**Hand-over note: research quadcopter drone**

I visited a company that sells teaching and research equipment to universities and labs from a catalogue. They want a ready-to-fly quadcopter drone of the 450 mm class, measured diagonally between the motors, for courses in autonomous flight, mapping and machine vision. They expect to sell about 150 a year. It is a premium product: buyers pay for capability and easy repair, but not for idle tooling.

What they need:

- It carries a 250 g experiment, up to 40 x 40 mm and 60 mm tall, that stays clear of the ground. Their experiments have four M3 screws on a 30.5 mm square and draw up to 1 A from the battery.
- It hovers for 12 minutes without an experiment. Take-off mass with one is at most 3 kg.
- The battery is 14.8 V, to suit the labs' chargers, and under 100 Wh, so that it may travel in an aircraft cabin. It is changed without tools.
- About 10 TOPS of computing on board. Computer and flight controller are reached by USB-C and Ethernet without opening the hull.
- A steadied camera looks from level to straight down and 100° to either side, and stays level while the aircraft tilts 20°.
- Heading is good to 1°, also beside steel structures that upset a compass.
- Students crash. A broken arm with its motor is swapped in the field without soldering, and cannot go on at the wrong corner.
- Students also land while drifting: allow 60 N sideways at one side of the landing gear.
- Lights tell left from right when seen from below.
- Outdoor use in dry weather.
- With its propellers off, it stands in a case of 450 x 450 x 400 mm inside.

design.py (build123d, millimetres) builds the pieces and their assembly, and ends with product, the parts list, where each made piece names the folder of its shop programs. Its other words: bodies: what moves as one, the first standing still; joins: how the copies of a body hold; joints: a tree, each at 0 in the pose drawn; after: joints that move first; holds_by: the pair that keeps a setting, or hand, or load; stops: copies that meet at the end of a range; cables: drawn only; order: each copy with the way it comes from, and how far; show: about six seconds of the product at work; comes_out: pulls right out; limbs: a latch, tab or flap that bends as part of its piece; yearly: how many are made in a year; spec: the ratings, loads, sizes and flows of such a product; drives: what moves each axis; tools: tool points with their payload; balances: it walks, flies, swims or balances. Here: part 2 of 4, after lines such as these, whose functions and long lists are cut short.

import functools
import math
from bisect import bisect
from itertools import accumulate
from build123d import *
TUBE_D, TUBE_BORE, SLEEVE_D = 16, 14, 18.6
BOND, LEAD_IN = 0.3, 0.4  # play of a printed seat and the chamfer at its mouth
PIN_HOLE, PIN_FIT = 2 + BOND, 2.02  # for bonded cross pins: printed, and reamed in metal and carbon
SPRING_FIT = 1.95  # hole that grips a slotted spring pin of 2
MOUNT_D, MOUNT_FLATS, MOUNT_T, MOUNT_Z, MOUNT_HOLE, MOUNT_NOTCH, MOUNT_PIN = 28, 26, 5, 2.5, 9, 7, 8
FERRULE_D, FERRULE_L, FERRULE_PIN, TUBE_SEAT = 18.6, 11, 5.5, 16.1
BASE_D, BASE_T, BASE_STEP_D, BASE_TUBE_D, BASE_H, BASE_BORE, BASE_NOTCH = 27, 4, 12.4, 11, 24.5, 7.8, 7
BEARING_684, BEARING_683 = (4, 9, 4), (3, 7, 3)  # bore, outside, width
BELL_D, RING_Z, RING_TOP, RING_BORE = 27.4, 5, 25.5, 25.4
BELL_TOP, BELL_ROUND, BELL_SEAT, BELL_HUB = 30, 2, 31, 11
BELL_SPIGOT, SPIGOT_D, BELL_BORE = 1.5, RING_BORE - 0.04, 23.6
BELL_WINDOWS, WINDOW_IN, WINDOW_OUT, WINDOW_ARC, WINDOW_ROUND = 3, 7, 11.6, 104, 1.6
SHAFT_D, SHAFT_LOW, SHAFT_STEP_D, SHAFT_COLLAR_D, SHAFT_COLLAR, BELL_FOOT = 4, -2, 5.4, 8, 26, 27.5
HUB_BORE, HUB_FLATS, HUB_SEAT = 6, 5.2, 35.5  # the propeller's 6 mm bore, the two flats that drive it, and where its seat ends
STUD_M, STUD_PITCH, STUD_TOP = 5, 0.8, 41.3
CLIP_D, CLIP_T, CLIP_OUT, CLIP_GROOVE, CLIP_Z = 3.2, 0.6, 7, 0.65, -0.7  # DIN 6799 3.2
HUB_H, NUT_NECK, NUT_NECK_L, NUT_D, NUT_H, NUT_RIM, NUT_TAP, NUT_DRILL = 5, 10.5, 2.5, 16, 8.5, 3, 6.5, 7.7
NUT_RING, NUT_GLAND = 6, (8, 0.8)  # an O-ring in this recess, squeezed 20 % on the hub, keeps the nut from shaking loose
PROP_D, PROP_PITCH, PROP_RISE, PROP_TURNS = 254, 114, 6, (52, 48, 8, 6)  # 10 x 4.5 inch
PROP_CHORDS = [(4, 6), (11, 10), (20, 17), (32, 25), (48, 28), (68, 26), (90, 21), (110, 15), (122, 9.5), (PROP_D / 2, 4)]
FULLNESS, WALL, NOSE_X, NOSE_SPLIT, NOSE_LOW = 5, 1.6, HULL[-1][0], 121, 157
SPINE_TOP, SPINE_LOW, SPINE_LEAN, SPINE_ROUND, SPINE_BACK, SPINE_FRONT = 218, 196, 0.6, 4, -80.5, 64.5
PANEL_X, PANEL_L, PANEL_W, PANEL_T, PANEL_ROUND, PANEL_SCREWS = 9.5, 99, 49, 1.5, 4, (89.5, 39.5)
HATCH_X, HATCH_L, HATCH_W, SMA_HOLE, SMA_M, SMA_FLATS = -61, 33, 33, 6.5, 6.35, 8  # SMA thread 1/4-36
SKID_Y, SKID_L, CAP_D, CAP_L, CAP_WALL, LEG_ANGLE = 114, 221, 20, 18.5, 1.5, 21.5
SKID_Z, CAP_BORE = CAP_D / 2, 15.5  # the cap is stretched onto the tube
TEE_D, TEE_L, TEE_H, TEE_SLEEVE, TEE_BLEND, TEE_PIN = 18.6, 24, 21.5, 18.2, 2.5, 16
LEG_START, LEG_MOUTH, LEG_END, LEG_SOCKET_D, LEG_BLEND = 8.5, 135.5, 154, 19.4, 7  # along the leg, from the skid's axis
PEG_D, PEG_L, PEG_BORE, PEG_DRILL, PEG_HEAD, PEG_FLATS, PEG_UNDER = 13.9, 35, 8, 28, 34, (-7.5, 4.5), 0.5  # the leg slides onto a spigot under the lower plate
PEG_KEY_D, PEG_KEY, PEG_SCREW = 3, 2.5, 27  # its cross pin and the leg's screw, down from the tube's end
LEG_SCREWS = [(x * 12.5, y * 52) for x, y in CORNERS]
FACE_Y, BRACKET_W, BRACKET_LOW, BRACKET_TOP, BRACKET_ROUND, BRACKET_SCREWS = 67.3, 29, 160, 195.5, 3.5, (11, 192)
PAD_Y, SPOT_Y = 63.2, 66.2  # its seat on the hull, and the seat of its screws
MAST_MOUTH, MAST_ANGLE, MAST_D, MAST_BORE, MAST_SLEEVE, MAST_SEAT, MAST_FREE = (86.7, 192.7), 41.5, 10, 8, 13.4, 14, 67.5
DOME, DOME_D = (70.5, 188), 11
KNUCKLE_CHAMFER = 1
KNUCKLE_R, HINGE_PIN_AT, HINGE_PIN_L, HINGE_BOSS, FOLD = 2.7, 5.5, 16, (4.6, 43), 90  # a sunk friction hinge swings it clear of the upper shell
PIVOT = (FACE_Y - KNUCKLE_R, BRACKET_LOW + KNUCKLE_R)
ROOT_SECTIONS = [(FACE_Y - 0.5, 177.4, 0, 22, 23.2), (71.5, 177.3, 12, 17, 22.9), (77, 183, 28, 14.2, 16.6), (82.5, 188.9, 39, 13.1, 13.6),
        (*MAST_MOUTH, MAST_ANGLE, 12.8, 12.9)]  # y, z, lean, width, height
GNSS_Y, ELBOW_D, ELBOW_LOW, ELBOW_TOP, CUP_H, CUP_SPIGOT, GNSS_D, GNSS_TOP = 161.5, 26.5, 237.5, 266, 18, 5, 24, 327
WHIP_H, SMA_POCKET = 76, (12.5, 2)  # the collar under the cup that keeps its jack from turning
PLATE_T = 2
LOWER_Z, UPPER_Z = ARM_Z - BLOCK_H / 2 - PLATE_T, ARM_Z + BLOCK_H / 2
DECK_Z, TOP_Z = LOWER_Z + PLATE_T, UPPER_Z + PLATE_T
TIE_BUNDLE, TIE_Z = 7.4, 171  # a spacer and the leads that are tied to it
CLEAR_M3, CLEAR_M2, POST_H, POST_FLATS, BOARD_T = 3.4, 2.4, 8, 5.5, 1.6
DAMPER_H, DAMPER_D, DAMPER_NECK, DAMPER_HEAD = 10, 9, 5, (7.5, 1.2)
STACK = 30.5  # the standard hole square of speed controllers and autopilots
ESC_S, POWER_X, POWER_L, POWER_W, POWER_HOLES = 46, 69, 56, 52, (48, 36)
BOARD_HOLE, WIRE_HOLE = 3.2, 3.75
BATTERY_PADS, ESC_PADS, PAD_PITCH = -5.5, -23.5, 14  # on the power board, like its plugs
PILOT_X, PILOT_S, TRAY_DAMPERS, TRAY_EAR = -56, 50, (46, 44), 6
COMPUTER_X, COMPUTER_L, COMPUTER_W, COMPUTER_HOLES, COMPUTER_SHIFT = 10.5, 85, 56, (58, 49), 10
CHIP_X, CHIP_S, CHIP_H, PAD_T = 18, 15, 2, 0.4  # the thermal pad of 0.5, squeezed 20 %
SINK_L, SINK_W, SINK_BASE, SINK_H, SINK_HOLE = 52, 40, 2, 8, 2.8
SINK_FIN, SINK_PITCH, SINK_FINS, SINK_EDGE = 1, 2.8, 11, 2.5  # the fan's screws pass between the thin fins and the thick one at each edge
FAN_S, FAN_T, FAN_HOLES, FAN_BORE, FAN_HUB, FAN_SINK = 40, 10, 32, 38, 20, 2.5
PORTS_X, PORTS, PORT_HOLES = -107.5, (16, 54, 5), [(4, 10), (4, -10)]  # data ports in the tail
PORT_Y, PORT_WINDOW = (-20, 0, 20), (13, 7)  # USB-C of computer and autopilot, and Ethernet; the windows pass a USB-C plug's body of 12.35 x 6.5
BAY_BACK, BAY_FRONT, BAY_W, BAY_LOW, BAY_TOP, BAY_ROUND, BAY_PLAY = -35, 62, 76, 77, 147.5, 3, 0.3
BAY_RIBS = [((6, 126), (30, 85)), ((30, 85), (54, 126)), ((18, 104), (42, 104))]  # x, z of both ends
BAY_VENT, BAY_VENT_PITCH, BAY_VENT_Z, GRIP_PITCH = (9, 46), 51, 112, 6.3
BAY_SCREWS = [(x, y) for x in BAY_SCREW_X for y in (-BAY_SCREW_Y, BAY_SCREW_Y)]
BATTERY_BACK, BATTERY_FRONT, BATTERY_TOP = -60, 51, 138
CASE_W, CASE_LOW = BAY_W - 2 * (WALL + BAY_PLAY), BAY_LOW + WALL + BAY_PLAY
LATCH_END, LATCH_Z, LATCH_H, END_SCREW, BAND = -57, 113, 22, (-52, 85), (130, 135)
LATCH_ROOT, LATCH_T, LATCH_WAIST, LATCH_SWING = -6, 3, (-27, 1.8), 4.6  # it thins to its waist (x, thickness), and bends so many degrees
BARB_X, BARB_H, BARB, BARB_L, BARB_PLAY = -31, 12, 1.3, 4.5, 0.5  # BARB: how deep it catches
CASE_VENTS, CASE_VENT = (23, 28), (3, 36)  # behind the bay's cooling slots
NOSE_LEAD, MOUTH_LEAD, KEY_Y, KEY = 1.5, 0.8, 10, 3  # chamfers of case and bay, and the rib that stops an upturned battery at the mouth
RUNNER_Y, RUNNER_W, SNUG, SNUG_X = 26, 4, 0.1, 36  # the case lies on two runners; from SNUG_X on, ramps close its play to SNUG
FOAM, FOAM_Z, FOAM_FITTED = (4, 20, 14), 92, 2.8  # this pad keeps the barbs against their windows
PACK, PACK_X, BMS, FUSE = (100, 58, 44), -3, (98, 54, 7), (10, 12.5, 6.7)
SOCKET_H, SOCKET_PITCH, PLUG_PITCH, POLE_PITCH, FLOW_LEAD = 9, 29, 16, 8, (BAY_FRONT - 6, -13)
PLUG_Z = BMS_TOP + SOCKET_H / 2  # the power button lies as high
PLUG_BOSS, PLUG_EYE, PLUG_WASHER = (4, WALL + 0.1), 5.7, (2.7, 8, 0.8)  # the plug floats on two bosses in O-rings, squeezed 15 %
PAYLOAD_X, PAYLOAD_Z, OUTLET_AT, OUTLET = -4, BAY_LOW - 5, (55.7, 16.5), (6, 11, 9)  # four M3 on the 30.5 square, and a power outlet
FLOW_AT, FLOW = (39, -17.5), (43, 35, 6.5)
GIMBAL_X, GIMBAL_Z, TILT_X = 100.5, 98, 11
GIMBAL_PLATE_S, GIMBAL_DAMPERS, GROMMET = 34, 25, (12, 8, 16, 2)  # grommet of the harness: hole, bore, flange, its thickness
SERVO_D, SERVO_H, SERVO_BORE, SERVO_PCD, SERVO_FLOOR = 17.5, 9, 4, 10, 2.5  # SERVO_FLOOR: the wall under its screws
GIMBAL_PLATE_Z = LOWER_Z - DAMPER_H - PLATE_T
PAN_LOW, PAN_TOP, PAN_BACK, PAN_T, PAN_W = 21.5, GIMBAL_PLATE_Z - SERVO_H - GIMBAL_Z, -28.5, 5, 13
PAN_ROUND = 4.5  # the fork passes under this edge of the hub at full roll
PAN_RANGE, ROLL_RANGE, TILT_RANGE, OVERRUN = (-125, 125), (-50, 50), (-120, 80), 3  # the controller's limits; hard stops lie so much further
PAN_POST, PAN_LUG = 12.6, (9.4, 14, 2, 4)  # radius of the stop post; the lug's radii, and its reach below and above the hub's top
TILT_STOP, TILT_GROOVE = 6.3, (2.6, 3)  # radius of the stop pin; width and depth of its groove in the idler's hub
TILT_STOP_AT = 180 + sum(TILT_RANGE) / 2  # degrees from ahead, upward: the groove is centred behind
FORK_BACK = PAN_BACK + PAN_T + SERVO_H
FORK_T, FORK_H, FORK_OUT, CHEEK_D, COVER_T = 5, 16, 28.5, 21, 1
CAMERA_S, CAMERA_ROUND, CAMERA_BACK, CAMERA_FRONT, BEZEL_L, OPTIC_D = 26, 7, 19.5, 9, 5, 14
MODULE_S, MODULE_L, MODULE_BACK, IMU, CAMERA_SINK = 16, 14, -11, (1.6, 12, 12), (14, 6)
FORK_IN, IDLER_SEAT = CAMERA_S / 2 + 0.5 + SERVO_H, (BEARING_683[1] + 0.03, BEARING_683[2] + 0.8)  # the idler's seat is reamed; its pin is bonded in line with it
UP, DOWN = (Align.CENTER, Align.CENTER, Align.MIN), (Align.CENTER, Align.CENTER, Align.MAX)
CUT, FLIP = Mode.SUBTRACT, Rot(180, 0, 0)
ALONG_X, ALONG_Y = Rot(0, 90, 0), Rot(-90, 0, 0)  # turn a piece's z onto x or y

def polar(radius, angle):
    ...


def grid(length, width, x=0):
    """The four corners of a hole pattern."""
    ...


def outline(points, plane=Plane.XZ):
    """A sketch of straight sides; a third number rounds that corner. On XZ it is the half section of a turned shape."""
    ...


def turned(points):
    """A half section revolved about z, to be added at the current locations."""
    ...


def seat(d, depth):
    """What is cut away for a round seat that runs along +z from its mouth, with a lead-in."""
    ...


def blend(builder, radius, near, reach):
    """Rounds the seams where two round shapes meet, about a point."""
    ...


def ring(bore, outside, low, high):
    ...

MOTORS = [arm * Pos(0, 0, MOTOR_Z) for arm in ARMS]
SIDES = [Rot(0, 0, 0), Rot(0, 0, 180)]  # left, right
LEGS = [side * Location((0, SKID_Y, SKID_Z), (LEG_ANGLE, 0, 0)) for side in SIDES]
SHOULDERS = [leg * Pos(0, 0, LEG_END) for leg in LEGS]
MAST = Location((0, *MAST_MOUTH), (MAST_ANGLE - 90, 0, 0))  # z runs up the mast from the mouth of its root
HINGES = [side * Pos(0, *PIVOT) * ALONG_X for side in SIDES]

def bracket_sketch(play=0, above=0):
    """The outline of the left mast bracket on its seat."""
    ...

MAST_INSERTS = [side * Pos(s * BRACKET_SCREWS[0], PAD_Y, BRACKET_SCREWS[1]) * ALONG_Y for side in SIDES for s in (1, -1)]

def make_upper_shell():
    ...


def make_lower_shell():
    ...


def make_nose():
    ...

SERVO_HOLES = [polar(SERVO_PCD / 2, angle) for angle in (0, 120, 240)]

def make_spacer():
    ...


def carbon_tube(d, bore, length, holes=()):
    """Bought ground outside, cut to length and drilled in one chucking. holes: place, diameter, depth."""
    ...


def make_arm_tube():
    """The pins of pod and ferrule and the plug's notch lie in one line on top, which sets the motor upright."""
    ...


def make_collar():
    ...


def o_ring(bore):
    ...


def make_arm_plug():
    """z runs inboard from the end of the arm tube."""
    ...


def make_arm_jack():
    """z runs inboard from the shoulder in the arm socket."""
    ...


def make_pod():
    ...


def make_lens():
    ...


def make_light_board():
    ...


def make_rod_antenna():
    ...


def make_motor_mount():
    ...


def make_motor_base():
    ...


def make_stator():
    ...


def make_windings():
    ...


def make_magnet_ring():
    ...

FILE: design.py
def bell_windows():
    with BuildSketch() as windows:
        for k in range(BELL_WINDOWS):
            start, end = (k * 360 / BELL_WINDOWS + 180 + s * WINDOW_ARC / 2 for s in (-1, 1))
            with BuildLine():
                CenterArc((0, 0), WINDOW_OUT, start, WINDOW_ARC)
                CenterArc((0, 0), WINDOW_IN, start, WINDOW_ARC)
                for angle in (start, end):
                    Line(polar(WINDOW_IN, angle), polar(WINDOW_OUT, angle))
            make_face()
        fillet(windows.vertices(), WINDOW_ROUND)
    return windows.sketch


def make_bell():
    spigot, low = SPIGOT_D / 2, RING_TOP - BELL_SPIGOT
    with BuildPart() as bell:
        revolve(outline([(HUB_BORE / 2, BELL_FOOT), (BELL_BORE / 2, BELL_FOOT), (BELL_BORE / 2, low), (spigot - 0.3, low), (spigot, low + 0.3), (spigot, RING_TOP),
                         (BELL_D / 2, RING_TOP), (BELL_D / 2, BELL_TOP, BELL_ROUND), (BELL_HUB / 2 + 1, BELL_TOP), (BELL_HUB / 2, BELL_SEAT), (HUB_BORE / 2, BELL_SEAT)]), Axis.Z)
        extrude(Pos(0, 0, low) * bell_windows(), BELL_SEAT, dir=(0, 0, 1), mode=CUT)
    return bell.part


def make_shaft():
    r, hub, m = SHAFT_D / 2, HUB_BORE / 2, STUD_M / 2
    with BuildPart() as shaft:
        revolve(outline([(0, SHAFT_LOW), (r - 0.3, SHAFT_LOW), (r, SHAFT_LOW + 0.3), (r, CLIP_Z), (CLIP_D / 2, CLIP_Z), (CLIP_D / 2, CLIP_Z + CLIP_GROOVE), (r, CLIP_Z + CLIP_GROOVE),
                         (r, BASE_H), (SHAFT_STEP_D / 2, BASE_H), (SHAFT_STEP_D / 2, SHAFT_COLLAR), (SHAFT_COLLAR_D / 2, SHAFT_COLLAR), (SHAFT_COLLAR_D / 2, BELL_FOOT), (hub, BELL_FOOT),
                         (hub, HUB_SEAT - 0.5), (m, HUB_SEAT), (m, STUD_TOP - 0.5), (m - 0.5, STUD_TOP), (0, STUD_TOP)]), Axis.Z)
        with Locations((0, 0, BELL_SEAT)), GridLocations(HUB_FLATS + 2, 0, 2, 1):
            Box(2, HUB_BORE, HUB_H, align=UP, mode=CUT)
    return shaft.part


def make_propeller_nut():
    with BuildPart() as nut:
        core = (STUD_M - STUD_PITCH) / 2
        revolve(outline([(STUD_M / 2, NUT_GLAND[1]), (NUT_GLAND[0] / 2, NUT_GLAND[1]), (NUT_GLAND[0] / 2, 0), (NUT_NECK / 2, 0),
                         (NUT_NECK / 2, NUT_NECK_L), (NUT_D / 2, NUT_H - NUT_RIM), (NUT_D / 2, NUT_H - 0.3), (NUT_D / 2 - 0.3, NUT_H), (0, NUT_H),
                         (0, NUT_DRILL), (core, NUT_DRILL), (core, NUT_TAP), (STUD_M / 2, NUT_TAP)]), Axis.Z)
    return nut.part


def propeller(hand):
    """hand: 1 turns anticlockwise seen from above, -1 clockwise."""
    back, face = [(0.5, 0.2), (0.43, 0.7), (0.25, 1), (0, 0.95), (-0.25, 0.65), (-0.5, 0.25)], [(-0.5, 0), (0, -0.05), (0.25, -0.15), (0.43, -0.1), (0.5, 0.2)]
    with BuildPart() as blade:
        for r, chord in PROP_CHORDS:
            pitch, share = min(math.degrees(math.atan2(PROP_PITCH, 2 * math.pi * r)), 8 + r), r / (PROP_D / 2)
            with BuildSketch(Plane.YZ * Location((0, HUB_H / 2 - 1.3 + PROP_RISE * share, r), (0, 0, hand * pitch))):
                with BuildLine():
                    sides = [Spline(*[(hand * u * chord, v * (3.2 - 2.2 * share)) for u, v in side]) for side in (back, face)]
                    Line(sides[0] @ 1, sides[1] @ 0)
                make_face()
        loft()
    with BuildPart() as prop:
        Cylinder(BELL_HUB / 2, HUB_H, align=UP, rotation=(0, 0, 90))
        with PolarLocations(0, 2):
            add(blade.part)
        with BuildSketch():
            Circle(HUB_BORE / 2 + 0.03)
            Rectangle(HUB_FLATS + 0.06, 2 * HUB_BORE, mode=Mode.INTERSECT)
        extrude(amount=HUB_H, mode=CUT)
    return prop.part


# ---------------------------------------------------------------- landing gear
def spigot_head(play=0):
    with BuildSketch() as head:
        Circle(PEG_HEAD / 2 + play)
        with Locations((0, sum(PEG_FLATS) / 2)):
            Rectangle(2 * PEG_HEAD, PEG_FLATS[1] - PEG_FLATS[0] + 2 * play, mode=Mode.INTERSECT)
    return head.sketch


PEG_TAPS = [SHOULDERS[0].inverse() * Pos(x, y, LOWER_Z) for x, y in LEG_SCREWS if y > 0]


def make_leg_spigot():
    """z runs up the leg from the tube's end; its slanted top lies under the lower plate and carries the landing into the frame."""
    with BuildPart() as spigot:
        extrude(spigot_head(), 10)
        split(bisect_by=Plane(PEG_TAPS[0]), keep=Keep.BOTTOM)
        r, bore = PEG_D / 2, PEG_BORE / 2
        revolve(outline([(0, 0), (r, 0), (r, 0.8 - PEG_L), (r - 0.8, -PEG_L), (bore, -PEG_L), (bore, PEG_DRILL - PEG_L), (0, PEG_DRILL - PEG_L)]), Axis.Z)
        with Locations((0, PEG_FLATS[1], -PEG_UNDER)):  # the outer flat runs out below the head
            Box(PEG_HEAD, PEG_D, 1, align=(Align.CENTER, Align.MIN, Align.MIN), mode=CUT)
        with Locations(*PEG_TAPS):
            Cylinder(3 / 2, 12, align=DOWN, mode=CUT)
        with Locations(Pos(0, 0, -PEG_KEY) * ALONG_X):
            Cylinder((PEG_KEY_D + 0.02) / 2, TUBE_D, mode=CUT)
        with Locations(Pos(0, 0, -PEG_SCREW) * ALONG_X):
            Cylinder(3 / 2, TUBE_D, align=UP, mode=CUT)
    return spigot.part


def make_leg_tube():
    length = LEG_END - LEG_START
    with BuildPart() as leg:
        add(carbon_tube(TUBE_D, TUBE_BORE, length, [(Pos(0, -TUBE_D, TEE_PIN - LEG_START) * ALONG_Y, PIN_FIT, 2 * TUBE_D), (Pos(0, 0, length - PEG_SCREW) * ALONG_X, 3.1, TUBE_D)]))
        with BuildSketch(Plane.XZ), Locations((0, LEG_MOUTH - LEG_START - 5.5)):
            SlotOverall(8, 4, rotation=90)
        extrude(amount=-TUBE_D, mode=CUT)
        with BuildSketch(Plane.YZ), Locations((0, length)):  # two notches on the spigot's cross pin hold the skid parallel
            SlotCenterToCenter(2 * PEG_KEY + 0.6, PEG_KEY_D + 0.05, rotation=90)
        extrude(amount=TUBE_D, both=True, mode=CUT)
    return leg.part


def make_skid_tube():
    return carbon_tube(TUBE_D, TUBE_BORE, SKID_L, [(Pos(0, -TUBE_D, SKID_L / 2) * ALONG_Y, PIN_FIT, 2 * TUBE_D)])


def make_tee():
    with BuildPart() as tee:
        Cylinder(TEE_D / 2, TEE_L, rotation=(0, 90, 0))
        Cylinder(TEE_SLEEVE / 2, TEE_H, align=UP, rotation=(0, 0, 90))
        blend(tee, TEE_BLEND, (0, 0, 0), TEE_SLEEVE)
        with Locations(Pos(TEE_L / 2, 0, 0) * ALONG_X * FLIP):
            add(seat(TUBE_SEAT, TEE_L), mode=CUT)
        Cylinder(TUBE_BORE / 2, TEE_H, align=UP, mode=CUT)
        with Locations(Pos(0, 0, TEE_H) * FLIP):
            add(seat(TUBE_SEAT, TEE_H - LEG_START), mode=CUT)
        with Locations(ALONG_Y, Pos(0, 0, TEE_PIN) * ALONG_Y):
            Cylinder(PIN_FIT / 2, 2 * TEE_D, mode=CUT)
    return tee.part


def make_skid_cap():
    with BuildPart() as cap:
        revolve(outline([(0, -CAP_WALL), (CAP_D / 2, -CAP_WALL, 1.2), (CAP_D / 2, CAP_L - CAP_WALL), (TUBE_D / 2, CAP_L - CAP_WALL), (CAP_BORE / 2, CAP_L - CAP_WALL - 1),
                (CAP_BORE / 2, 0), (0, 0)]), Axis.Z)
    return cap.part


# ---------------------------------------------------------------- masts, each piece drawn for the left side
MAST_PIN = MAST_FREE + 6


def make_mast_bracket():
    """Plate and root in one. Two screws hold it up against the hull; without them it swings down about its lower edge, and the upper shell lifts off."""
    with BuildPart() as bracket:
        extrude(bracket_sketch(), FACE_Y - PAD_Y, dir=(0, 1, 0))
        side = [(PAD_Y, PIVOT[1]), (FACE_Y, PIVOT[1]), (FACE_Y, BRACKET_TOP - 6, 20), (FACE_Y - 1.5, BRACKET_TOP), (PAD_Y, BRACKET_TOP)]
        extrude(outline(side, Plane.YZ), BRACKET_W, both=True, mode=Mode.INTERSECT)
        for y_at, z_at, lean, across, high in ROOT_SECTIONS:
            with BuildSketch(Location((0, y_at, z_at), (lean - 90, 0, 0))):
                Ellipse(across / 2, high / 2)
        loft()
        with Locations((0, *DOME)):
            Sphere(DOME_D / 2)
        with Locations(HINGES[0]):
            end, edge = BRACKET_W / 2, KNUCKLE_R - KNUCKLE_CHAMFER
            add(turned([(0, -end), (edge, -end), (KNUCKLE_R, KNUCKLE_CHAMFER - end), (KNUCKLE_R, end - KNUCKLE_CHAMFER), (edge, end), (0, end)]))
            Cylinder(SPRING_FIT / 2, BRACKET_W, mode=CUT)
        with Locations(*MAST_INSERTS[:2]):
            Cylinder(CLEAR_M2 / 2, 10, mode=CUT)
            with Locations((0, 0, SPOT_Y - PAD_Y)):
                Cylinder(2.4, 3, align=UP, mode=CUT)
        with Locations(MAST * FLIP):
            add(seat(MAST_D + BOND, MAST_SEAT), mode=CUT)
            Cylinder(2, 36, align=UP, mode=CUT)
    return bracket.part


def make_mast_tube():
    return carbon_tube(MAST_D, MAST_BORE, 2 * MAST_SEAT + MAST_FREE, [(Pos(-MAST_D, 0, MAST_SEAT + MAST_PIN) * ALONG_X, 2, 2 * MAST_D)])


def make_elbow():
    r = ELBOW_D / 2
    with BuildPart() as elbow:
        with Locations((0, GNSS_Y, 0)):
            add(turned([(0, ELBOW_LOW), (r, ELBOW_LOW, r - 1), (r, ELBOW_TOP - 0.4), (r - 0.4, ELBOW_TOP), (0, ELBOW_TOP)]))
        with Locations(MAST * Pos(0, 0, MAST_FREE)):
            Cylinder(MAST_SLEEVE / 2, 26, align=UP)
        blend(elbow, 2, (0, GNSS_Y - r, ELBOW_LOW + r), 2 * r)
        with Locations((0, GNSS_Y, 0)):
            add(turned([(0, ELBOW_LOW + WALL), (r - WALL, ELBOW_LOW + WALL, r - 1 - WALL), (r - WALL, ELBOW_TOP), (0, ELBOW_TOP)]), mode=CUT)
        with Locations(MAST * Pos(0, 0, MAST_FREE)):
            add(seat(MAST_D + BOND, MAST_SEAT), mode=CUT)
            Cylinder(MAST_BORE / 2 - 1, 26, align=UP, mode=CUT)
        with Locations(MAST * Pos(0, 0, MAST_PIN) * ALONG_X):
            Cylinder(PIN_HOLE / 2, 20, mode=CUT)
    return elbow.part


def make_antenna_cup():
    r, spigot, hole = ELBOW_D / 2, ELBOW_D / 2 - WALL - BOND / 2, (SMA_M + BOND) / 2
    with BuildPart() as cup:
        revolve(outline([(hole, 0), (spigot - 1.2, 0), (spigot - 1.2, -CUP_SPIGOT), (spigot - LEAD_IN, -CUP_SPIGOT), (spigot, LEAD_IN - CUP_SPIGOT), (spigot, 0), (r - 0.4, 0),
                (r, 0.4), (r, CUP_H),
                         (GNSS_D / 2 + 0.45, CUP_H), (GNSS_D / 2 + 0.2, CUP_H - LEAD_IN), (GNSS_D / 2 + 0.2, PANEL_T), (hole, PANEL_T)]), Axis.Z)
        with BuildSketch():
            Circle(SMA_POCKET[0] / 2)
            RegularPolygon((SMA_FLATS + BOND) / 2, 6, major_radius=False, mode=CUT)
        extrude(amount=-SMA_POCKET[1])
    return cup.part


SMA_SOCKET = [(0, 8), (SMA_M / 2, 8), (SMA_M / 2, 2.2), (4.8, 2.2), (4.8, 0)]  # the thread of an SMA plug, and room for the jack's nut


def make_gnss_antenna():
    top = GNSS_TOP - ELBOW_TOP - PANEL_T
    with BuildPart() as antenna:
        revolve(outline([*SMA_SOCKET, (GNSS_D / 2, 0), (GNSS_D / 2, top, 0.8), (0, top)]), Axis.Z)
    return antenna.part


def make_whip():
    with BuildPart() as whip:
        revolve(outline([*SMA_SOCKET, (5.4, 0), (5.4, 6), (3.9, 10), (3.3, WHIP_H, 1), (0, WHIP_H)]), Axis.Z)
    return whip.part


def make_sma_jack():
    with BuildPart() as jack:
        with BuildSketch():
            RegularPolygon(SMA_FLATS / 2, 6, major_radius=False)
        extrude(amount=-2)
        Cylinder(SMA_M / 2, 8.5, align=UP)
        Cylinder(1.6, 3, align=DOWN)
    return jack.part


def make_sma_nut():
    with BuildPart() as nut:
        with BuildSketch():
            RegularPolygon(SMA_FLATS / 2, 6, major_radius=False)
            Circle(SMA_M / 2, mode=CUT)
        extrude(amount=1.8)
    return nut.part


# ---------------------------------------------------------------- battery
def sleeve(back, front, width, low, top, radius):
    """A block along X with rounded long edges."""
    with BuildPart() as block:
        with BuildSketch(Plane.YZ.offset(back)), Locations((0, (low + top) / 2)):
            RectangleRounded(width, top - low, radius)
        extrude(amount=front - back)
    return block.part


def band(back, front):
    """The raised strip that runs along the bay and the battery."""
    return [(back, BAND[0]), (front, BAND[0]), (front, BAND[1]), (back, BAND[1])]


PAYLOAD_SCREWS = grid(STACK, STACK, PAYLOAD_X)
PLUG_FIXINGS = [Pos(BAY_FRONT - WALL, y, PLUG_Z) * ALONG_X for y in (-PLUG_PITCH / 2, PLUG_PITCH / 2)]
SOCKET_FIXINGS = [Pos(BATTERY_FRONT, y, PLUG_Z) * ALONG_X for y in (-SOCKET_PITCH / 2, SOCKET_PITCH / 2)]
END_FIXINGS = [Pos(END_SCREW[0], s * BAY_W / 2, END_SCREW[1]) * Rot(-90 * s, 0, 0) for s in (1, -1)]


def make_battery_bay():
    half = BAY_W / 2
    with BuildPart() as bay:
        add(sleeve(BAY_BACK, BAY_FRONT, BAY_W, BAY_LOW, BAY_TOP, BAY_ROUND))
        fillet(bay.edges().group_by(Axis.X)[-1], 2.5)
        for s in (1, -1):
            side = Plane.XZ.offset(s * (half - 0.5))
            extrude(outline([(-24, 129), (7, BAY_LOW + 3), (BAY_FRONT - 3, BAY_LOW + 3), (BAY_FRONT - 3, 129)], side), 1, dir=(0, -s, 0))
            extrude(outline(band(BAY_BACK, BAY_FRONT - 3), side), 1.7, dir=(0, -s, 0))
            with BuildSketch(side):  # ribs
                for start, end in BAY_RIBS:
                    SlotCenterPoint(((start[0] + end[0]) / 2, (start[1] + end[1]) / 2), end, 5)
            extrude(amount=2.4, dir=(0, -s, 0))
            chamfer(bay.faces().sort_by(Axis.Y)[0 if s > 0 else -1].edges(), 1.1)
        add(sleeve(BAY_BACK, BAY_FRONT - WALL, BAY_W - 2 * WALL, BAY_LOW + WALL, BAY_TOP - WALL, 1.4), mode=CUT)
        for x, flare in ((BAY_BACK, MOUTH_LEAD), (BAY_BACK + MOUTH_LEAD, 0)):  # lead-in
            with BuildSketch(Plane.YZ.offset(x)), Locations((0, (BAY_LOW + BAY_TOP) / 2)):
                RectangleRounded(BAY_W - 2 * (WALL - flare), BAY_TOP - BAY_LOW - 2 * (WALL - flare), 1.4 + flare)
        loft(mode=CUT)
        rail, floor, wall, front, ramp = BATTERY_TOP + BAY_PLAY, BAY_LOW + WALL, half - WALL, BAY_FRONT - WALL / 2, SNUG_X + 6
        for s in (1, -1):  # guide rails, runners and side ramps
            extrude(outline([(BAY_BACK, rail + 1), (BAY_BACK + 1, rail), (SNUG_X, rail), (ramp, BATTERY_TOP + SNUG), (front, BATTERY_TOP + SNUG), (front, rail + WALL), (BAY_BACK, rail + WALL)],
                            Plane.XZ.offset(s * (half - 5.2))), 4.5, both=True)
            extrude(outline([(BAY_BACK + 2, floor), (BAY_BACK + 8, CASE_LOW), (front, CASE_LOW), (front, floor)], Plane.XZ.offset(s * RUNNER_Y)), RUNNER_W / 2, both=True)
            pad = [(SNUG_X, wall), (ramp, CASE_W / 2 + SNUG), (BATTERY_FRONT, CASE_W / 2 + SNUG), (BATTERY_FRONT, wall)]
            extrude(outline([(x, s * y) for x, y in pad], Plane.XY.offset(LATCH_Z)), LATCH_H / 2, both=True)
        with Locations((BATTERY_FRONT + FOAM_FITTED, 0, FOAM_Z)):  # seat of the foam pad
            Box(front - BATTERY_FRONT - FOAM_FITTED, *FOAM[1:], align=(Align.MIN, Align.CENTER, Align.CENTER))
        with BuildSketch(Plane.XY.offset(BAY_LOW)):  # payload mount
            with Locations((PAYLOAD_X, 0)):
                Rectangle(STACK + 2, STACK + 2)
                Rectangle(STACK - 2, STACK - 2, mode=CUT)
            with Locations(*PAYLOAD_SCREWS):
                Circle(4)
        extrude(amount=PAYLOAD_Z - BAY_LOW)
        with Locations(*[(x, y, PAYLOAD_Z) for x, y in PAYLOAD_SCREWS]):
            Cylinder(2, BAY_LOW - PAYLOAD_Z, align=UP, mode=CUT)
        with Locations((*OUTLET_AT, BAY_LOW)):
            Box(OUTLET[0] + BOND, OUTLET[1] + BOND, 2 * WALL, mode=CUT)
        with Locations(*[(x, y, BAY_TOP) for x, y in BAY_SCREWS]):
            Cylinder(4.2, BAY_TOP - BATTERY_TOP - 1, align=DOWN)
            Cylinder(2, 6, align=DOWN, mode=CUT)
        with BuildSketch(Plane.XY.offset(BAY_TOP)), Locations((16.5, 0)):
            RectangleRounded(86, 48, 4)
        extrude(amount=-WALL, mode=CUT)
        with Locations((BARB_X + (BARB_L - BARB_PLAY) / 2, 0, LATCH_Z)):  # windows for the latches' barbs
            Box(BARB_L + BARB_PLAY, BAY_W + 4, BARB_H + 2 * BARB_PLAY, mode=CUT)
        with BuildSketch(Plane.YZ.offset(BAY_FRONT)), Locations((0, BAY_VENT_Z)), GridLocations(BAY_VENT_PITCH, 0, 2, 1):  # cooling slots
            RectangleRounded(*BAY_VENT, 2)
        extrude(amount=-WALL, mode=CUT)
        with Locations(*PLUG_FIXINGS):
            Cylinder(PLUG_EYE / 2, WALL, align=UP, mode=CUT)
        with Locations((*FLOW_LEAD, BAY_LOW)):  # way of the flow sensor's lead
            Cylinder(2.5, 5, mode=CUT)
    return bay.part


def make_battery_case():
    half, back = CASE_W / 2, BATTERY_BACK + WALL + 0.2
    with BuildPart() as case:
        add(sleeve(back, BATTERY_FRONT, CASE_W, CASE_LOW, BATTERY_TOP, 2.6))
        chamfer(case.edges().group_by(Axis.X)[-1], NOSE_LEAD)
        with Locations((BATTERY_FRONT - NOSE_LEAD, KEY_Y, BATTERY_TOP)):
            Box(BATTERY_FRONT - NOSE_LEAD - BAY_BACK - 1, KEY, KEY, align=(Align.MAX, Align.CENTER, Align.MIN))
        add(sleeve(back, BATTERY_FRONT - WALL, CASE_W - 2 * WALL, CASE_LOW + WALL, BATTERY_TOP - WALL, 1), mode=CUT)
        for s in (1, -1):
            taper = [(LATCH_ROOT + 6, 1), (LATCH_ROOT + 3, LATCH_T), (LATCH_ROOT, LATCH_T), LATCH_WAIST, (LATCH_END, LATCH_WAIST[1]), (LATCH_END, 1)]
            extrude(outline([(x, s * (half - t)) for x, t in taper], Plane.XY.offset(LATCH_Z)), LATCH_H / 2, both=True)
        with Locations(((back + LATCH_ROOT) / 2, 0, LATCH_Z)):  # slits that free the two latches
            with Locations((0, 0, LATCH_H / 2 + 0.5), (0, 0, -LATCH_H / 2 - 0.5)):
                Box(LATCH_ROOT - back, BAY_W, 1, mode=CUT)
        with Locations((LATCH_END, 0, LATCH_Z)):
            Box(4, BAY_W, LATCH_H + 1, align=(Align.MAX, Align.CENTER, Align.CENTER), mode=CUT)
        for s in (1, -1):
            with BuildSketch(Plane.XZ.offset(s * half)), Locations(((LATCH_END + BAY_BACK) / 2 - 0.5, LATCH_Z)):  # finger pad
                RectangleRounded(BAY_BACK - LATCH_END - 1, LATCH_H, 4)
            extrude(amount=WALL + BAY_PLAY, dir=(0, -s, 0))
            with BuildSketch(Plane.XZ.offset(s * BAY_W / 2)), Locations((LATCH_END + 10.5, LATCH_Z)), GridLocations(GRIP_PITCH, 0, 3, 1):
                SlotOverall(16, 2.2, rotation=90)
            extrude(amount=0.8, dir=(0, -s, 0))
            barb = [(BARB_X, s * (half - 0.5)), (BARB_X, s * (half + BAY_PLAY + BARB)), (BARB_X + 0.5, s * (half + BAY_PLAY + BARB)), (BARB_X + BARB_L, s * half),
                    (BARB_X + BARB_L, s * (half - 0.5))]
            extrude(outline(barb, Plane.XY.offset(LATCH_Z)), BARB_H / 2, both=True)
        with Locations(*[place * Pos(0, 0, -WALL - BAY_PLAY) for place in END_FIXINGS]):
            Cylinder(3.5, 5.5, align=DOWN)
            Cylinder(1.5, 5.5, align=DOWN, mode=CUT)
        with Locations((BATTERY_FRONT, 0, PLUG_Z)):
            Box(6, 20.4, 8.4, mode=CUT)
        with Locations(*SOCKET_FIXINGS):
            Cylinder(CLEAR_M2 / 2, 5, mode=CUT)
        with BuildSketch(Plane.YZ.offset(BATTERY_FRONT)), Locations(*[(s * y, BAY_VENT_Z) for y in CASE_VENTS for s in (1, -1)]):
            RectangleRounded(*CASE_VENT, 1)
        extrude(amount=-WALL, mode=CUT)
    return case.part


def make_battery_end():
    with BuildPart() as end:
        add(sleeve(BATTERY_BACK, BAY_BACK, BAY_W, BAY_LOW, BATTERY_TOP + WALL + BAY_PLAY, BAY_ROUND))
        fillet(end.edges().group_by(Axis.X)[0], 2.5)
        for s in (1, -1):
            extrude(outline(band(BATTERY_BACK + 2.5, BAY_BACK), Plane.XZ.offset(s * (BAY_W / 2 - 0.5))), 1.7, dir=(0, -s, 0))
            with Locations((-48.5, s * (BAY_W / 2 + 1), 133.5)):
                Box(1.6, 2, 4, mode=CUT)
        add(sleeve(BATTERY_BACK + WALL, BAY_BACK, CASE_W + BOND, CASE_LOW - BOND / 2, BATTERY_TOP + BOND / 2, 2.6), mode=CUT)
        with BuildSketch(Plane.XZ), Locations((LATCH_END - 0.6 + 20, LATCH_Z)):
            RectangleRounded(40, LATCH_H + 1.2, 4.6)
        extrude(amount=BAY_W, both=True, mode=CUT)
        with Locations(*END_FIXINGS):
            CounterSinkHole(1.1, 2, depth=3, counter_sink_angle=90)
        with Locations(Pos(BATTERY_BACK, 0, PLUG_Z) * ALONG_X):  # window of the power button and charge lamps
            Cylinder(4, 6, mode=CUT)
        with BuildSketch(Plane.YZ.offset(BATTERY_BACK)), Locations(*[(s * y, BAY_VENT_Z) for y in CASE_VENTS for s in (1, -1)]):  # the cooling air leaves here
            RectangleRounded(*CASE_VENT, 1)
        extrude(amount=WALL, mode=CUT)
    return end.part


def make_cell_pack():
    """Four pouch cells in a shrink sleeve, at their largest size."""
    with BuildPart() as pack:
        add(sleeve(-PACK[0] / 2, PACK[0] / 2, PACK[1], 0, PACK[2], 2))
    return pack.part


def make_battery_board():
    length, width, high = BMS
    with BuildPart() as board:
        Box(length, width, BOARD_T, align=UP)
        with Locations((12, 0, 0)), GridLocations(9, 9, 4, 3):
            Box(6, 5, BOARD_T + 1.2, align=UP)
        with Locations((-length / 2 + 4, 0, 0)):
            Box(8, 16, BOARD_T + high + 1, align=UP)
        with Locations(Pos(BATTERY_BACK, 0, BOARD_T + SOCKET_H / 2) * ALONG_X):  # stem of the power button
            Cylinder(2.5, -length / 2 - BATTERY_BACK + 1, align=UP)
    return board.part


def make_battery_fuse():
    with BuildPart() as fuse:
        Box(*FUSE, align=UP)
    return fuse.part

def make_battery_socket():
    """On the battery, so that its live contacts lie sunk; it stands on the management board."""
    with BuildPart() as socket, Locations(ALONG_X):
        Box(8, 20, WALL, align=DOWN)
        with Locations((0, 0, -WALL)):
            Box(SOCKET_H, SOCKET_PITCH + 6, 6, align=DOWN)
            with GridLocations(0, SOCKET_PITCH, 1, 2):
                Cylinder(1, 5, align=DOWN, mode=CUT)
        with GridLocations(0, POLE_PITCH, 1, 2), Locations(FLIP):
            add(seat(4.04, 6.5), mode=CUT)
    return socket.part


def make_battery_plug():
    depth = BAY_FRONT - WALL - BATTERY_FRONT - 0.6
    with BuildPart() as plug, Locations(ALONG_X):
        Box(10, 22, depth, align=DOWN)
        with GridLocations(0, PLUG_PITCH, 1, 2):
            Cylinder(PLUG_BOSS[0] / 2, PLUG_BOSS[1], align=UP)
            Cylinder(2.5 / 2, 10, mode=CUT)
        with Locations((0, 0, -depth)), GridLocations(0, POLE_PITCH, 1, 2):
            add(turned([(0, 0), (2, 0), (2, -6.5, 1), (0, -6.5)]))
    return plug.part


def make_battery_pad():
    with BuildPart() as pad:
        Box(*FOAM, align=(Align.MAX, Align.CENTER, Align.CENTER))
    return pad.part


def make_payload_outlet():
    with BuildPart() as socket:
        Box(*OUTLET, align=UP)
        Box(OUTLET[0] + 2, OUTLET[1] + 2, 1, align=DOWN)
        with GridLocations(0, 5, 1, 2):
            Cylinder(1, 10, mode=CUT)
    return socket.part


def make_flow_sensor():
    with BuildPart() as sensor:
        with BuildSketch():
            RectangleRounded(*FLOW[:2], 3)
        extrude(amount=-FLOW[2])
        fillet(sensor.edges().group_by(Axis.Z)[0], 1.5)
        with Locations((0, 0, -FLOW[2])), GridLocations(12, 0, 3, 1):  # camera and range finder
            Cylinder(4, 1, align=UP, mode=CUT)
    return sensor.part


# ---------------------------------------------------------------- gimbal
def make_gimbal_stator():
    with BuildPart() as stator:
        revolve(outline([(SERVO_BORE / 2, 0), (SERVO_D / 2, 0), (SERVO_D / 2, 3), (6.5, 3), (6.5, 5.7), (3, 5.7), (3, 1), (SERVO_BORE / 2, 1)]), Axis.Z)
        with Locations(*SERVO_HOLES):
            Cylinder(1, 4, align=UP, mode=CUT)
    return stator.part


def make_gimbal_rotor():
    with BuildPart() as rotor:
        revolve(outline([(SERVO_BORE / 2, 1.2), (2.97, 1.2), (2.97, 5.9), (6.75, 5.9), (6.75, 3.3), (SERVO_D / 2, 3.3), (SERVO_D / 2, SERVO_H), (SERVO_BORE / 2, SERVO_H)]), Axis.Z)
        with Locations(*[(x, y, SERVO_H) for x, y in SERVO_HOLES]):
            Cylinder(1, 3.1, align=DOWN, mode=CUT)
    return rotor.part


# Each motor's z runs from its stator to its rotor; the harness leaves between two of its screws.
PAN_MOTOR = Pos(0, 0, PAN_TOP + SERVO_H) * FLIP
ROLL_MOTOR = Pos(PAN_BACK + PAN_T, 0, 0) * ALONG_X
ROLL_ROTOR = ROLL_MOTOR * Rot(0, 0, 90)
TILT_MOTOR = Pos(TILT_X, -FORK_IN, 0) * ALONG_Y
STATOR_SCREWS = [Pos(x, y, -SERVO_FLOOR) * FLIP for x, y in SERVO_HOLES]
ROTOR_SCREWS = [Pos(x, y, SERVO_H + SERVO_FLOOR) for x, y in SERVO_HOLES]
TILT_PIN = Pos(TILT_X + polar(TILT_STOP, TILT_STOP_AT)[0], FORK_OUT - COVER_T, polar(TILT_STOP, TILT_STOP_AT)[1]) * ALONG_Y
WAY = 3.4  # width of the harness grooves


def make_pan_arm():
    with BuildPart() as arm:
        revolve(outline([(0, PAN_LOW), (SERVO_D / 2, PAN_LOW, PAN_ROUND), (SERVO_D / 2, PAN_TOP), (0, PAN_TOP)]), Axis.Z)
        extrude(outline([(0, PAN_LOW + 0.2), (0, PAN_LOW + 7), (PAN_BACK, PAN_LOW + 7, 7), (PAN_BACK, 0), (PAN_BACK + PAN_T, 0), (PAN_BACK + PAN_T, PAN_LOW + 0.2, 3)]),
                PAN_W / 2 - 0.5, both=True)
        with Locations(ROLL_MOTOR):
            Cylinder(SERVO_D / 2 + 0.5, PAN_T, align=DOWN)
        inner, outer, below, above = PAN_LUG  # this lug meets the post under the gimbal plate
        half = 180 - PAN_RANGE[1] - OVERRUN - round(math.degrees(math.asin(POST_FLATS / 2 / PAN_POST)))
        lug = [(SERVO_D / 4, -below), (outer, -below), (outer, above), (inner, above), (inner, -0.3), (SERVO_D / 4, -0.3)]
        revolve(Location((0, 0, PAN_TOP), (0, 0, -half)) * outline(lug), Axis.Z, 2 * half)
        with Locations(*[PAN_MOTOR * screw for screw in ROTOR_SCREWS], *[ROLL_MOTOR * screw for screw in STATOR_SCREWS]):
            Cylinder(2.1, 16, align=UP, mode=CUT)
            Cylinder(CLEAR_M2 / 2, SERVO_FLOOR, align=DOWN, mode=CUT)
        Cylinder(SERVO_BORE / 2, PAN_TOP, align=UP, mode=CUT)
        with Locations(ROLL_MOTOR):
            Cylinder(SERVO_BORE / 2, PAN_T, align=DOWN, mode=CUT)
        extrude(outline([(0, PAN_LOW + 3.5), (0, PAN_LOW + 8), (PAN_BACK - 1, PAN_LOW + 8), (PAN_BACK - 1, 0), (PAN_BACK + 3.2, 0), (PAN_BACK + 3.2, PAN_LOW + 3.5, 5)]),
                WAY / 2, both=True, mode=CUT)
    return arm.part


def cheek_sketch(y):
    with BuildSketch() as cheek:
        with Locations((TILT_X, 0)):
            Circle(CHEEK_D / 2)
            Rectangle(TILT_X - FORK_BACK - FORK_T, FORK_H, align=(Align.MAX, Align.CENTER))
        fillet([v for v in cheek.vertices() if 0 < v.X < TILT_X], 6)
    return Plane.XZ.offset(-y) * cheek.sketch


def make_fork():
    out, front = FORK_OUT - COVER_T, FORK_BACK + FORK_T
    with BuildPart() as fork:
        extrude(outline([(FORK_BACK, -19), (FORK_BACK, 19), (front, out), (front, FORK_IN), (front + 2.5, FORK_IN), (front, FORK_IN - 2.5), (front, 2.5 - FORK_IN),
                (front + 2.5, -FORK_IN), (front, -FORK_IN), (front, -out)], Plane.XY), FORK_H / 2, both=True)
        for s in (1, -1):
            extrude(cheek_sketch(s * FORK_IN), out - FORK_IN, dir=(0, s, 0))
        with Locations(*[ROLL_ROTOR * screw for screw in ROTOR_SCREWS], *[TILT_MOTOR * screw for screw in STATOR_SCREWS]):
            Cylinder(2.1, 5, align=UP, mode=CUT)
            Cylinder(CLEAR_M2 / 2, SERVO_FLOOR, align=DOWN, mode=CUT)
        with Locations(ROLL_MOTOR * Pos(0, 0, SERVO_H), TILT_MOTOR * FLIP):
            Cylinder(SERVO_BORE / 2, FORK_T, align=UP, mode=CUT)
        groove = [(FORK_BACK + 1.6, 0), (FORK_BACK + 1.6, -19), (front + 0.5, -out + 1.2), (front + 0.5, -FORK_OUT), (TILT_X, -FORK_OUT), (TILT_X, -FORK_IN - 1.4),
                (front + 3, -FORK_IN - 1.4), (front + 3, 0)]
        extrude(outline(groove, Plane.XY), WAY / 2, both=True, mode=CUT)
        with Locations(Pos(TILT_X, out, 0) * ALONG_Y):  # seat of the idler bearing
            Cylinder(IDLER_SEAT[0] / 2, IDLER_SEAT[1], align=DOWN, mode=CUT)
            Cylinder(3, FORK_T, align=DOWN, mode=CUT)
        with Locations(TILT_PIN):
            Cylinder(PIN_HOLE / 2, FORK_T, align=DOWN, mode=CUT)
    return fork.part


def make_fork_cover():
    with BuildPart() as cover:
        extrude(cheek_sketch(0), COVER_T, dir=(0, 1, 0))
    return cover.part


def make_camera_case():
    """About the tilt axis."""
    motor, pad = Pos(-TILT_X, 0, 0) * TILT_MOTOR, FORK_IN - SERVO_H
    with BuildPart() as case:
        add(sleeve(-CAMERA_BACK, CAMERA_FRONT, CAMERA_S, -CAMERA_S / 2, CAMERA_S / 2, CAMERA_ROUND))
        Cylinder(CAMERA_BACK, CAMERA_S + 2, rotation=(90, 0, 0), mode=Mode.INTERSECT)  # it swings clear of the fork
        Sphere(PAN_LOW - 1, rotation=(90, 0, 0), mode=Mode.INTERSECT)  # and clear of the pan arm at any roll
        with Locations(Pos(0, -pad, 0) * ALONG_Y):
            Cylinder(SERVO_D / 2, pad + FORK_IN - 0.5, align=UP)
        add(sleeve(-13, CAMERA_FRONT, 2 * (pad - SERVO_FLOOR), SERVO_FLOOR - pad, pad - SERVO_FLOOR, 4.5), mode=CUT)
        with Locations(*[motor * screw for screw in ROTOR_SCREWS]):  # the screws go in through the idler's hub
            Cylinder(2.1, 40, align=UP, mode=CUT)
            Cylinder(CLEAR_M2 / 2, SERVO_FLOOR, align=DOWN, mode=CUT)
        with Locations(ALONG_Y):
            Cylinder(SERVO_BORE / 2, pad, align=DOWN, mode=CUT)
            Cylinder((BEARING_683[0] + BOND) / 2, FORK_IN, align=UP, mode=CUT)
        arc = TILT_RANGE[1] - TILT_RANGE[0]  # the pin's play in this groove is the overrun
        with BuildSketch(Plane.XZ.offset(0.5 - FORK_IN)):
            with BuildLine(mode=Mode.PRIVATE) as groove:
                CenterArc((0, 0), TILT_STOP, 180 - arc / 2, arc)
            SlotArc(groove.edge(), TILT_GROOVE[0])
        extrude(amount=TILT_GROOVE[1], mode=CUT)
        with Locations((MODULE_BACK + MODULE_L / 2, 0, -MODULE_S / 2)):  # window of the heat sink
            Box(CAMERA_SINK[0] + 1, CAMERA_SINK[0] + 1, CAMERA_S, align=DOWN, mode=CUT)
    return case.part


def make_camera_bezel():
    inner = FORK_IN - SERVO_H - SERVO_FLOOR - BOND / 2
    with BuildPart() as bezel:
        add(sleeve(0, BEZEL_L, CAMERA_S + 0.6, -CAMERA_S / 2 - 0.3, CAMERA_S / 2 + 0.3, CAMERA_ROUND + 1))
        chamfer(bezel.edges().group_by(Axis.X)[-1], 1.6)
        add(sleeve(-1.5, 0, 2 * inner, -inner, inner, 4.5))
        revolve(outline([(-2, 0), (-2, (OPTIC_D + BOND) / 2), (BEZEL_L - 2, (OPTIC_D + BOND) / 2), (BEZEL_L, 9.5), (BEZEL_L, 0)], Plane.XY), Axis.X, mode=CUT)
    return bezel.part


def make_camera_module():
    with BuildPart() as module, Locations(ALONG_X):
        with Locations((0, 0, MODULE_BACK)):
            Box(MODULE_S, MODULE_S, MODULE_L, align=UP)
        Cylinder(OPTIC_D / 2, CAMERA_FRONT + 2, align=UP)
    return module.part


def make_camera_imu():
    with BuildPart() as board:
        Box(*IMU, align=(Align.MAX, Align.CENTER, Align.CENTER))
    return board.part


def make_camera_sink():
    side, high = CAMERA_SINK
    with BuildPart() as sink:
        Box(side, side, high, align=DOWN)
        with Locations((0, 0, -1.2)), GridLocations(0, 2.6, 1, 5):
            Box(side, 1.7, high, align=DOWN, mode=CUT)
    return sink.part


def make_camera_lens():
    with BuildPart() as lens:
        with BuildSketch(Plane.XZ):
            with BuildLine():
                Polyline((0, 2), (0, 0), (OPTIC_D / 2, 0), (OPTIC_D / 2, 0.6))
                RadiusArc((OPTIC_D / 2, 0.6), (0, 2), -18.2)
            make_face()
        revolve(axis=Axis.Z)
    return lens.part


def make_damper():
    head, neck = DAMPER_HEAD[0] / 2, DAMPER_NECK / 2
    half = [(head, -PLATE_T - DAMPER_HEAD[1]), (head, -PLATE_T), (neck, -PLATE_T), (neck, 0), (head, 0), (head, 1), (DAMPER_D / 2, 3.5)]
    with BuildPart() as damper:
        revolve(outline([(1.2, half[0][1]), *half, *[(r, DAMPER_H - z) for r, z in half[::-1]], (1.2, DAMPER_H - half[0][1])]), Axis.Z)
    return damper.part


# ---------------------------------------------------------------- electronics
def bare_board(length, width, holes, wires=()):
    with BuildPart() as board:
        with BuildSketch():
            RectangleRounded(length, width, 3)
            with Locations(*holes):
                Circle(BOARD_HOLE / 2, mode=CUT)
            for place in wires:
                with Locations(place):
                    Circle(WIRE_HOLE / 2, mode=CUT)
        extrude(amount=BOARD_T)
    return board.part


def make_power_board():
    return bare_board(POWER_L, POWER_W, grid(*POWER_HOLES), grid(BATTERY_PADS - ESC_PADS, PAD_PITCH, (BATTERY_PADS + ESC_PADS) / 2))


def make_autopilot_board():
    return bare_board(PILOT_S, PILOT_S, grid(STACK, STACK))


def make_speed_controller():
    with BuildPart() as board:
        add(bare_board(ESC_S, ESC_S, grid(STACK, STACK)))
        with Locations((0, 0, -1)), GridLocations(6, 8.5, 4, 3):  # 24 power transistors, on both sides
            Box(5, 6, BOARD_T + 2, align=UP)
        with Locations((0, 0, BOARD_T)):
            with GridLocations(9, ESC_S - 7, 2, 2):  # keyed three-pole motor sockets
                Box(5, 6, 6, align=UP)
            with Locations((-ESC_S / 2 + 3, 0)):
                Box(5, 12, 4, align=UP)
        with Locations(Pos(ESC_S / 2 - 5, 0, -3) * ALONG_Y):  # buffer capacitor
            Cylinder(3.2, 18)
    return board.part


def make_computer():
    with BuildPart() as board:
        with Locations((COMPUTER_SHIFT, 0)):
            add(bare_board(COMPUTER_L, COMPUTER_W, grid(*COMPUTER_HOLES, -COMPUTER_SHIFT)))
        with Locations((0, 0, BOARD_T)):
            with Locations((CHIP_X - COMPUTER_X, 0)):
                Box(CHIP_S, CHIP_S, CHIP_H, align=UP)
                with GridLocations(FAN_HOLES, FAN_HOLES, 2, 2):
                    Cylinder(2.3, CHIP_H + PAD_T, align=UP)
                    Cylinder(1.25, 10, mode=CUT)
            with Locations((COMPUTER_SHIFT + COMPUTER_L / 2 - 9, 0)), GridLocations(0, 17.5, 1, 3):  # Ethernet and USB sockets
                Box(18, 14, 10.5, align=UP)
                with Locations((9, 0, 2)):
                    Box(20, 11, 6.5, align=UP, mode=CUT)
            with Locations((-20, 0)), GridLocations(0, 14, 1, 3):
                Box(9, 10, 4, align=UP)
    return board.part


def make_thermal_pad():
    with BuildPart() as pad:
        Box(CHIP_S, CHIP_S, PAD_T, align=UP)
    return pad.part


def sink_section():
    edge = SINK_W / 2 - SINK_EDGE
    points = [(-edge, SINK_BASE), (-edge, SINK_H), (-SINK_W / 2, SINK_H), (-SINK_W / 2, 0), (SINK_W / 2, 0), (SINK_W / 2, SINK_H), (edge, SINK_H), (edge, SINK_BASE)]
    for k in range(SINK_FINS):
        y = round(((SINK_FINS - 1) / 2 - k) * SINK_PITCH, 2)
        points += [(y + SINK_FIN / 2, SINK_BASE), (y + SINK_FIN / 2, SINK_H), (y - SINK_FIN / 2, SINK_H), (y - SINK_FIN / 2, SINK_BASE)]
    return points


def make_heat_sink():
    with BuildPart() as sink:
        extrude(outline(sink_section(), Plane.YZ), SINK_L / 2, both=True)
        with GridLocations(FAN_HOLES, FAN_HOLES, 2, 2):
            Hole(SINK_HOLE / 2)
    return sink.part


def make_fan_frame():
    with BuildPart() as frame:
        with BuildSketch():
            RectangleRounded(FAN_S, FAN_S, 2.5)
            Circle(FAN_BORE / 2, mode=CUT)
            with GridLocations(FAN_HOLES, FAN_HOLES, 2, 2):
                Circle(1.6, mode=CUT)
        extrude(amount=FAN_T)
        with GridLocations(FAN_HOLES, FAN_HOLES, 2, 2):
            Cylinder(2.5, FAN_SINK, align=UP, mode=CUT)
        with BuildSketch():
            Circle(FAN_HUB / 2)
            with PolarLocations((FAN_HUB + FAN_BORE) / 4, 4):
                Rectangle((FAN_BORE - FAN_HUB) / 2 + 1, 2)
        extrude(amount=1.8)
    return frame.part


def make_fan_rotor():
    with BuildPart() as rotor:
        with Locations((0, 0, 2.2)):
            Cylinder(FAN_HUB / 2, 7.3, align=UP)
        with PolarLocations(13.6, 7), Locations(Location((0, 0, 5.8), (35, 0, 0))):
            Box(9, 9, 0.7)
    return rotor.part


def make_port_block():
    with BuildPart() as block:
        Box(*PORTS, align=UP)
        with BuildSketch(Plane.YZ.offset(-PORTS[0] / 2)), Locations(*[(y, PORTS[2] / 2) for y in PORT_Y]):
            SlotOverall(8.34, 2.56)
        extrude(amount=6.2, mode=CUT)
        with Locations(*PORT_HOLES):
            Cylinder(1.5, PORTS[2], align=UP, mode=CUT)
    return block.part


def module(size, holes=None):
    """A bought unit in a plain case, with keyed sockets in its ends and M3 threads below."""
    length, width, high = size
    with BuildPart() as case:
        with BuildSketch():
            RectangleRounded(length, width, 2)
        extrude(amount=high)
        with Locations((0, 0, high / 2)), GridLocations(length, 0, 2, 1):
            Box(3, width / 3, 3, mode=CUT)
        if holes:
            with Locations(*grid(*holes)):
                Cylinder(1.5, 6, align=UP, mode=CUT)
            with Locations((0, 0, high)), GridLocations(0, 4, 1, int(width / 4) - 1):
                Box(length - 8, 2, 1.5, align=DOWN, mode=CUT)
    return case.part


# ---------------------------------------------------------------- standard parts
def screw(d, length, head, key, key_depth):
    """head: its half section from the shank round to the axis; the shank points to -z."""
    with BuildPart() as part:
        revolve(outline([(0, -length), (d * 0.38, -length), (d / 2, d * 0.12 - length), *head]), Axis.Z)
        with BuildSketch(Plane.XY.offset(head[-1][1])):
            RegularPolygon(key / 2, 6, major_radius=False)
        extrude(amount=-key_depth, mode=CUT)
    return part.part


def cap_screw(d, length):
    head, key = {2: (3.8, 1.5), 2.5: (4.5, 2), 3: (5.5, 2.5)}[d]
    return screw(d, length, [(d / 2, 0), (head / 2, 0), (head / 2, d * 0.9), (head / 2 - d * 0.08, d), (0, d)], key, d * 0.55)


def button_screw(length):
    return screw(3, length, [(1.5, 0), (2.85, 0), (2.85, 0.25), (2.6, 0.66), (1.3, 1.65), (0, 1.65)], 2, 1)


def countersunk_screw(length):
    return screw(2, length, [(1, -0.95), (1.9, -0.05), (1.9, 0), (0, 0)], 1.3, 0.8)


def bush(bore, outside, low, high):
    with BuildPart() as part:
        revolve(ring(bore, outside, low, high), Axis.Z)
    return part.part


def dowel(d, length):
    with BuildPart() as pin:
        Cylinder(d / 2, length, align=UP)
        chamfer(pin.edges().filter_by(GeomType.CIRCLE), d / 10)
    return pin.part


def spring_pin(length):
    with BuildPart() as pin:
        revolve(outline([(0.6, 0), (0.8, 0), (1, 0.4), (1, length - 0.4), (0.8, length), (0.6, length)]), Axis.Z)
        with Locations((1, 0, 0)):
            Box(1, 0.15, length, align=UP, mode=CUT)
    return pin.part


def bearing_rings(bore, outside, width):
    inner, shield = bore / 2 + (outside - bore) * 0.16, outside / 2 - (outside - bore) * 0.16
    with BuildPart() as outer:
        revolve(outline([(shield, 0), (outside / 2, 0), (outside / 2, width), (shield, width), (shield, width - 0.3), (inner + 0.05, width - 0.3), (inner + 0.05, 0.3),
                (shield, 0.3)]), Axis.Z)
    return bush(bore, 2 * inner, 0, width), outer.part


def make_clip():
    with BuildPart() as clip:
        revolve(ring(CLIP_D, CLIP_OUT, 0, CLIP_T), Axis.Z)
        extrude(outline([(0, 1.35), (1, 1.35), (4, 2.2), (4, -2.2), (1, -1.35), (0, -1.35)], Plane.XY), CLIP_T, dir=(0, 0, 1), mode=CUT)
    return clip.part


def make_grommet():
    hole, bore, flange, thick = GROMMET
    with BuildPart() as grommet:
        revolve(outline([(bore / 2, -thick, 0.4), (flange / 2, -thick, 0.8), (flange / 2, 0, 0.8), (hole / 2, 0), (hole / 2, PLATE_T), (flange / 2, PLATE_T, 0.8),
                (flange / 2, PLATE_T + thick, 0.8), (bore / 2, PLATE_T + thick, 0.4)]), Axis.Z)
    return grommet.part


def make_cable_tie():
    with BuildPart() as tie:
        revolve(ring(TIE_BUNDLE, TIE_BUNDLE + 2, -1.25, 1.25), Axis.Z)
        with Locations((0, TIE_BUNDLE / 2 + 0.2, 0)):
            Box(5, 3.6, 4.7, align=(Align.CENTER, Align.MIN, Align.CENTER))
    return tie.part


def make_standoff():
    with BuildPart() as standoff:
        with BuildSketch():
            RegularPolygon(POST_FLATS / 2, 6, major_radius=False)
            Circle(3 / 2, mode=CUT)
        extrude(amount=POST_H)
    return standoff.part


# ---------------------------------------------------------------- places of the copies
def on(points, z, turn=Location()):
    return [Pos(x, y, z) * turn for x, y in points]


def within(frames, *places):
    return [frame * place for frame in frames for place in places]


GIMBAL = Pos(GIMBAL_X, 0, GIMBAL_Z)
CAMERA = GIMBAL * Pos(TILT_X, 0, 0)
SERVOS = [GIMBAL * motor for motor in (PAN_MOTOR, ROLL_MOTOR, TILT_MOTOR)]
SERVO_ROTORS = [GIMBAL * motor for motor in (PAN_MOTOR, ROLL_ROTOR, TILT_MOTOR)]
SKIDS = within(LEGS, Pos(-SKID_L / 2, 0, 0) * ALONG_X)
CUPS = within(SIDES, Pos(0, GNSS_Y, ELBOW_TOP))
HATCH = Pos(HATCH_X, 0, SPINE_TOP - PANEL_T)
MOTOR_BEARINGS = within(MOTORS, Location(), Pos(0, 0, BASE_H - BEARING_684[2]))
IDLER = CAMERA * Pos(0, FORK_OUT - COVER_T - IDLER_SEAT[1], 0) * ALONG_Y
TRAY_Z = TOP_Z + DAMPER_H
ESC_Z, PILOT_Z = DECK_Z + POST_H, TRAY_Z + PLATE_T + POST_H
FUSE_AT = (PACK_X + 10, 20)
PAN_STOP = Pos(GIMBAL_X - PAN_POST, 0, GIMBAL_PLATE_Z)
STANDOFFS = [*on(grid(STACK, STACK), DECK_Z), *on(grid(*POWER_HOLES, POWER_X), DECK_Z), *on(grid(*COMPUTER_HOLES, COMPUTER_X), TOP_Z),
        *on(grid(STACK, STACK, PILOT_X), TRAY_Z + PLATE_T)]
LINK_X, LINK_Y, RECEIVER_X, GIMBAL_BOARD_X = 24, 40.5, -86, 104

if __name__ == "__main__":
    arm_tube, collar, pod, lens, light, rod = make_arm_tube(), make_collar(), make_pod(), make_lens(), make_light_board(), make_rod_antenna()
    mount, base, stator, windings, magnets, bell = make_motor_mount(), make_motor_base(), make_stator(), make_windings(), make_magnet_ring(), make_bell()
    shaft, nut, clip, prop_ccw, prop_cw = make_shaft(), make_propeller_nut(), make_clip(), propeller(1), propeller(-1)
    collar_ring, nut_ring, plug_ring, arm_plug, arm_jack = o_ring(TUBE_D), o_ring(NUT_RING), o_ring(PLUG_BOSS[0]), make_arm_plug(), make_arm_jack()
    (inner, outer), (idler_inner, idler_outer) = bearing_rings(*BEARING_684), bearing_rings(*BEARING_683)
    spigot, leg, skid, tee, cap = make_leg_spigot(), make_leg_tube(), make_skid_tube(), make_tee(), make_skid_cap()
    bracket, mast, elbow, cup, gnss, jack, jack_nut = make_mast_bracket(), make_mast_tube(), make_elbow(), make_antenna_cup(), make_gnss_antenna(), make_sma_jack(), make_sma_nut()
    servo_stator, servo_rotor, cover, damper, spacer, standoff = make_gimbal_stator(), make_gimbal_rotor(), make_fork_cover(), make_damper(), make_spacer(), make_standoff()
    m2x5, m2x6, m25x6, m25x20, m3x8, flush = cap_screw(2, 5), cap_screw(2, 6), cap_screw(2.5, 6), cap_screw(2.5, 20), cap_screw(3, 8), countersunk_screw(6)
    m3x5, m3x6, m3x16, tie, washer = button_screw(5), button_screw(6), button_screw(16), make_cable_tie(), bush(*PLUG_WASHER[:2], 0, PLUG_WASHER[2])
    insert_m2, insert_m3, pin_4, pin_12, pin_18 = bush(2, 3, -4, 0), bush(3, 4, -4, 0), dowel(2, 4), dowel(2, 12), dowel(2, 18)
    key_pin, pod_pin, mount_pin, hinge_pin = dowel(PEG_KEY_D, TUBE_D), spring_pin(4), spring_pin(MOUNT_PIN), spring_pin(HINGE_PIN_L)
    assembly = Compound(children=[
        Location() * make_lower_shell(),  # Lower shell-1
        Location() * make_upper_shell(),  # Upper shell-1
        Location() * make_nose(),  # Nose-1
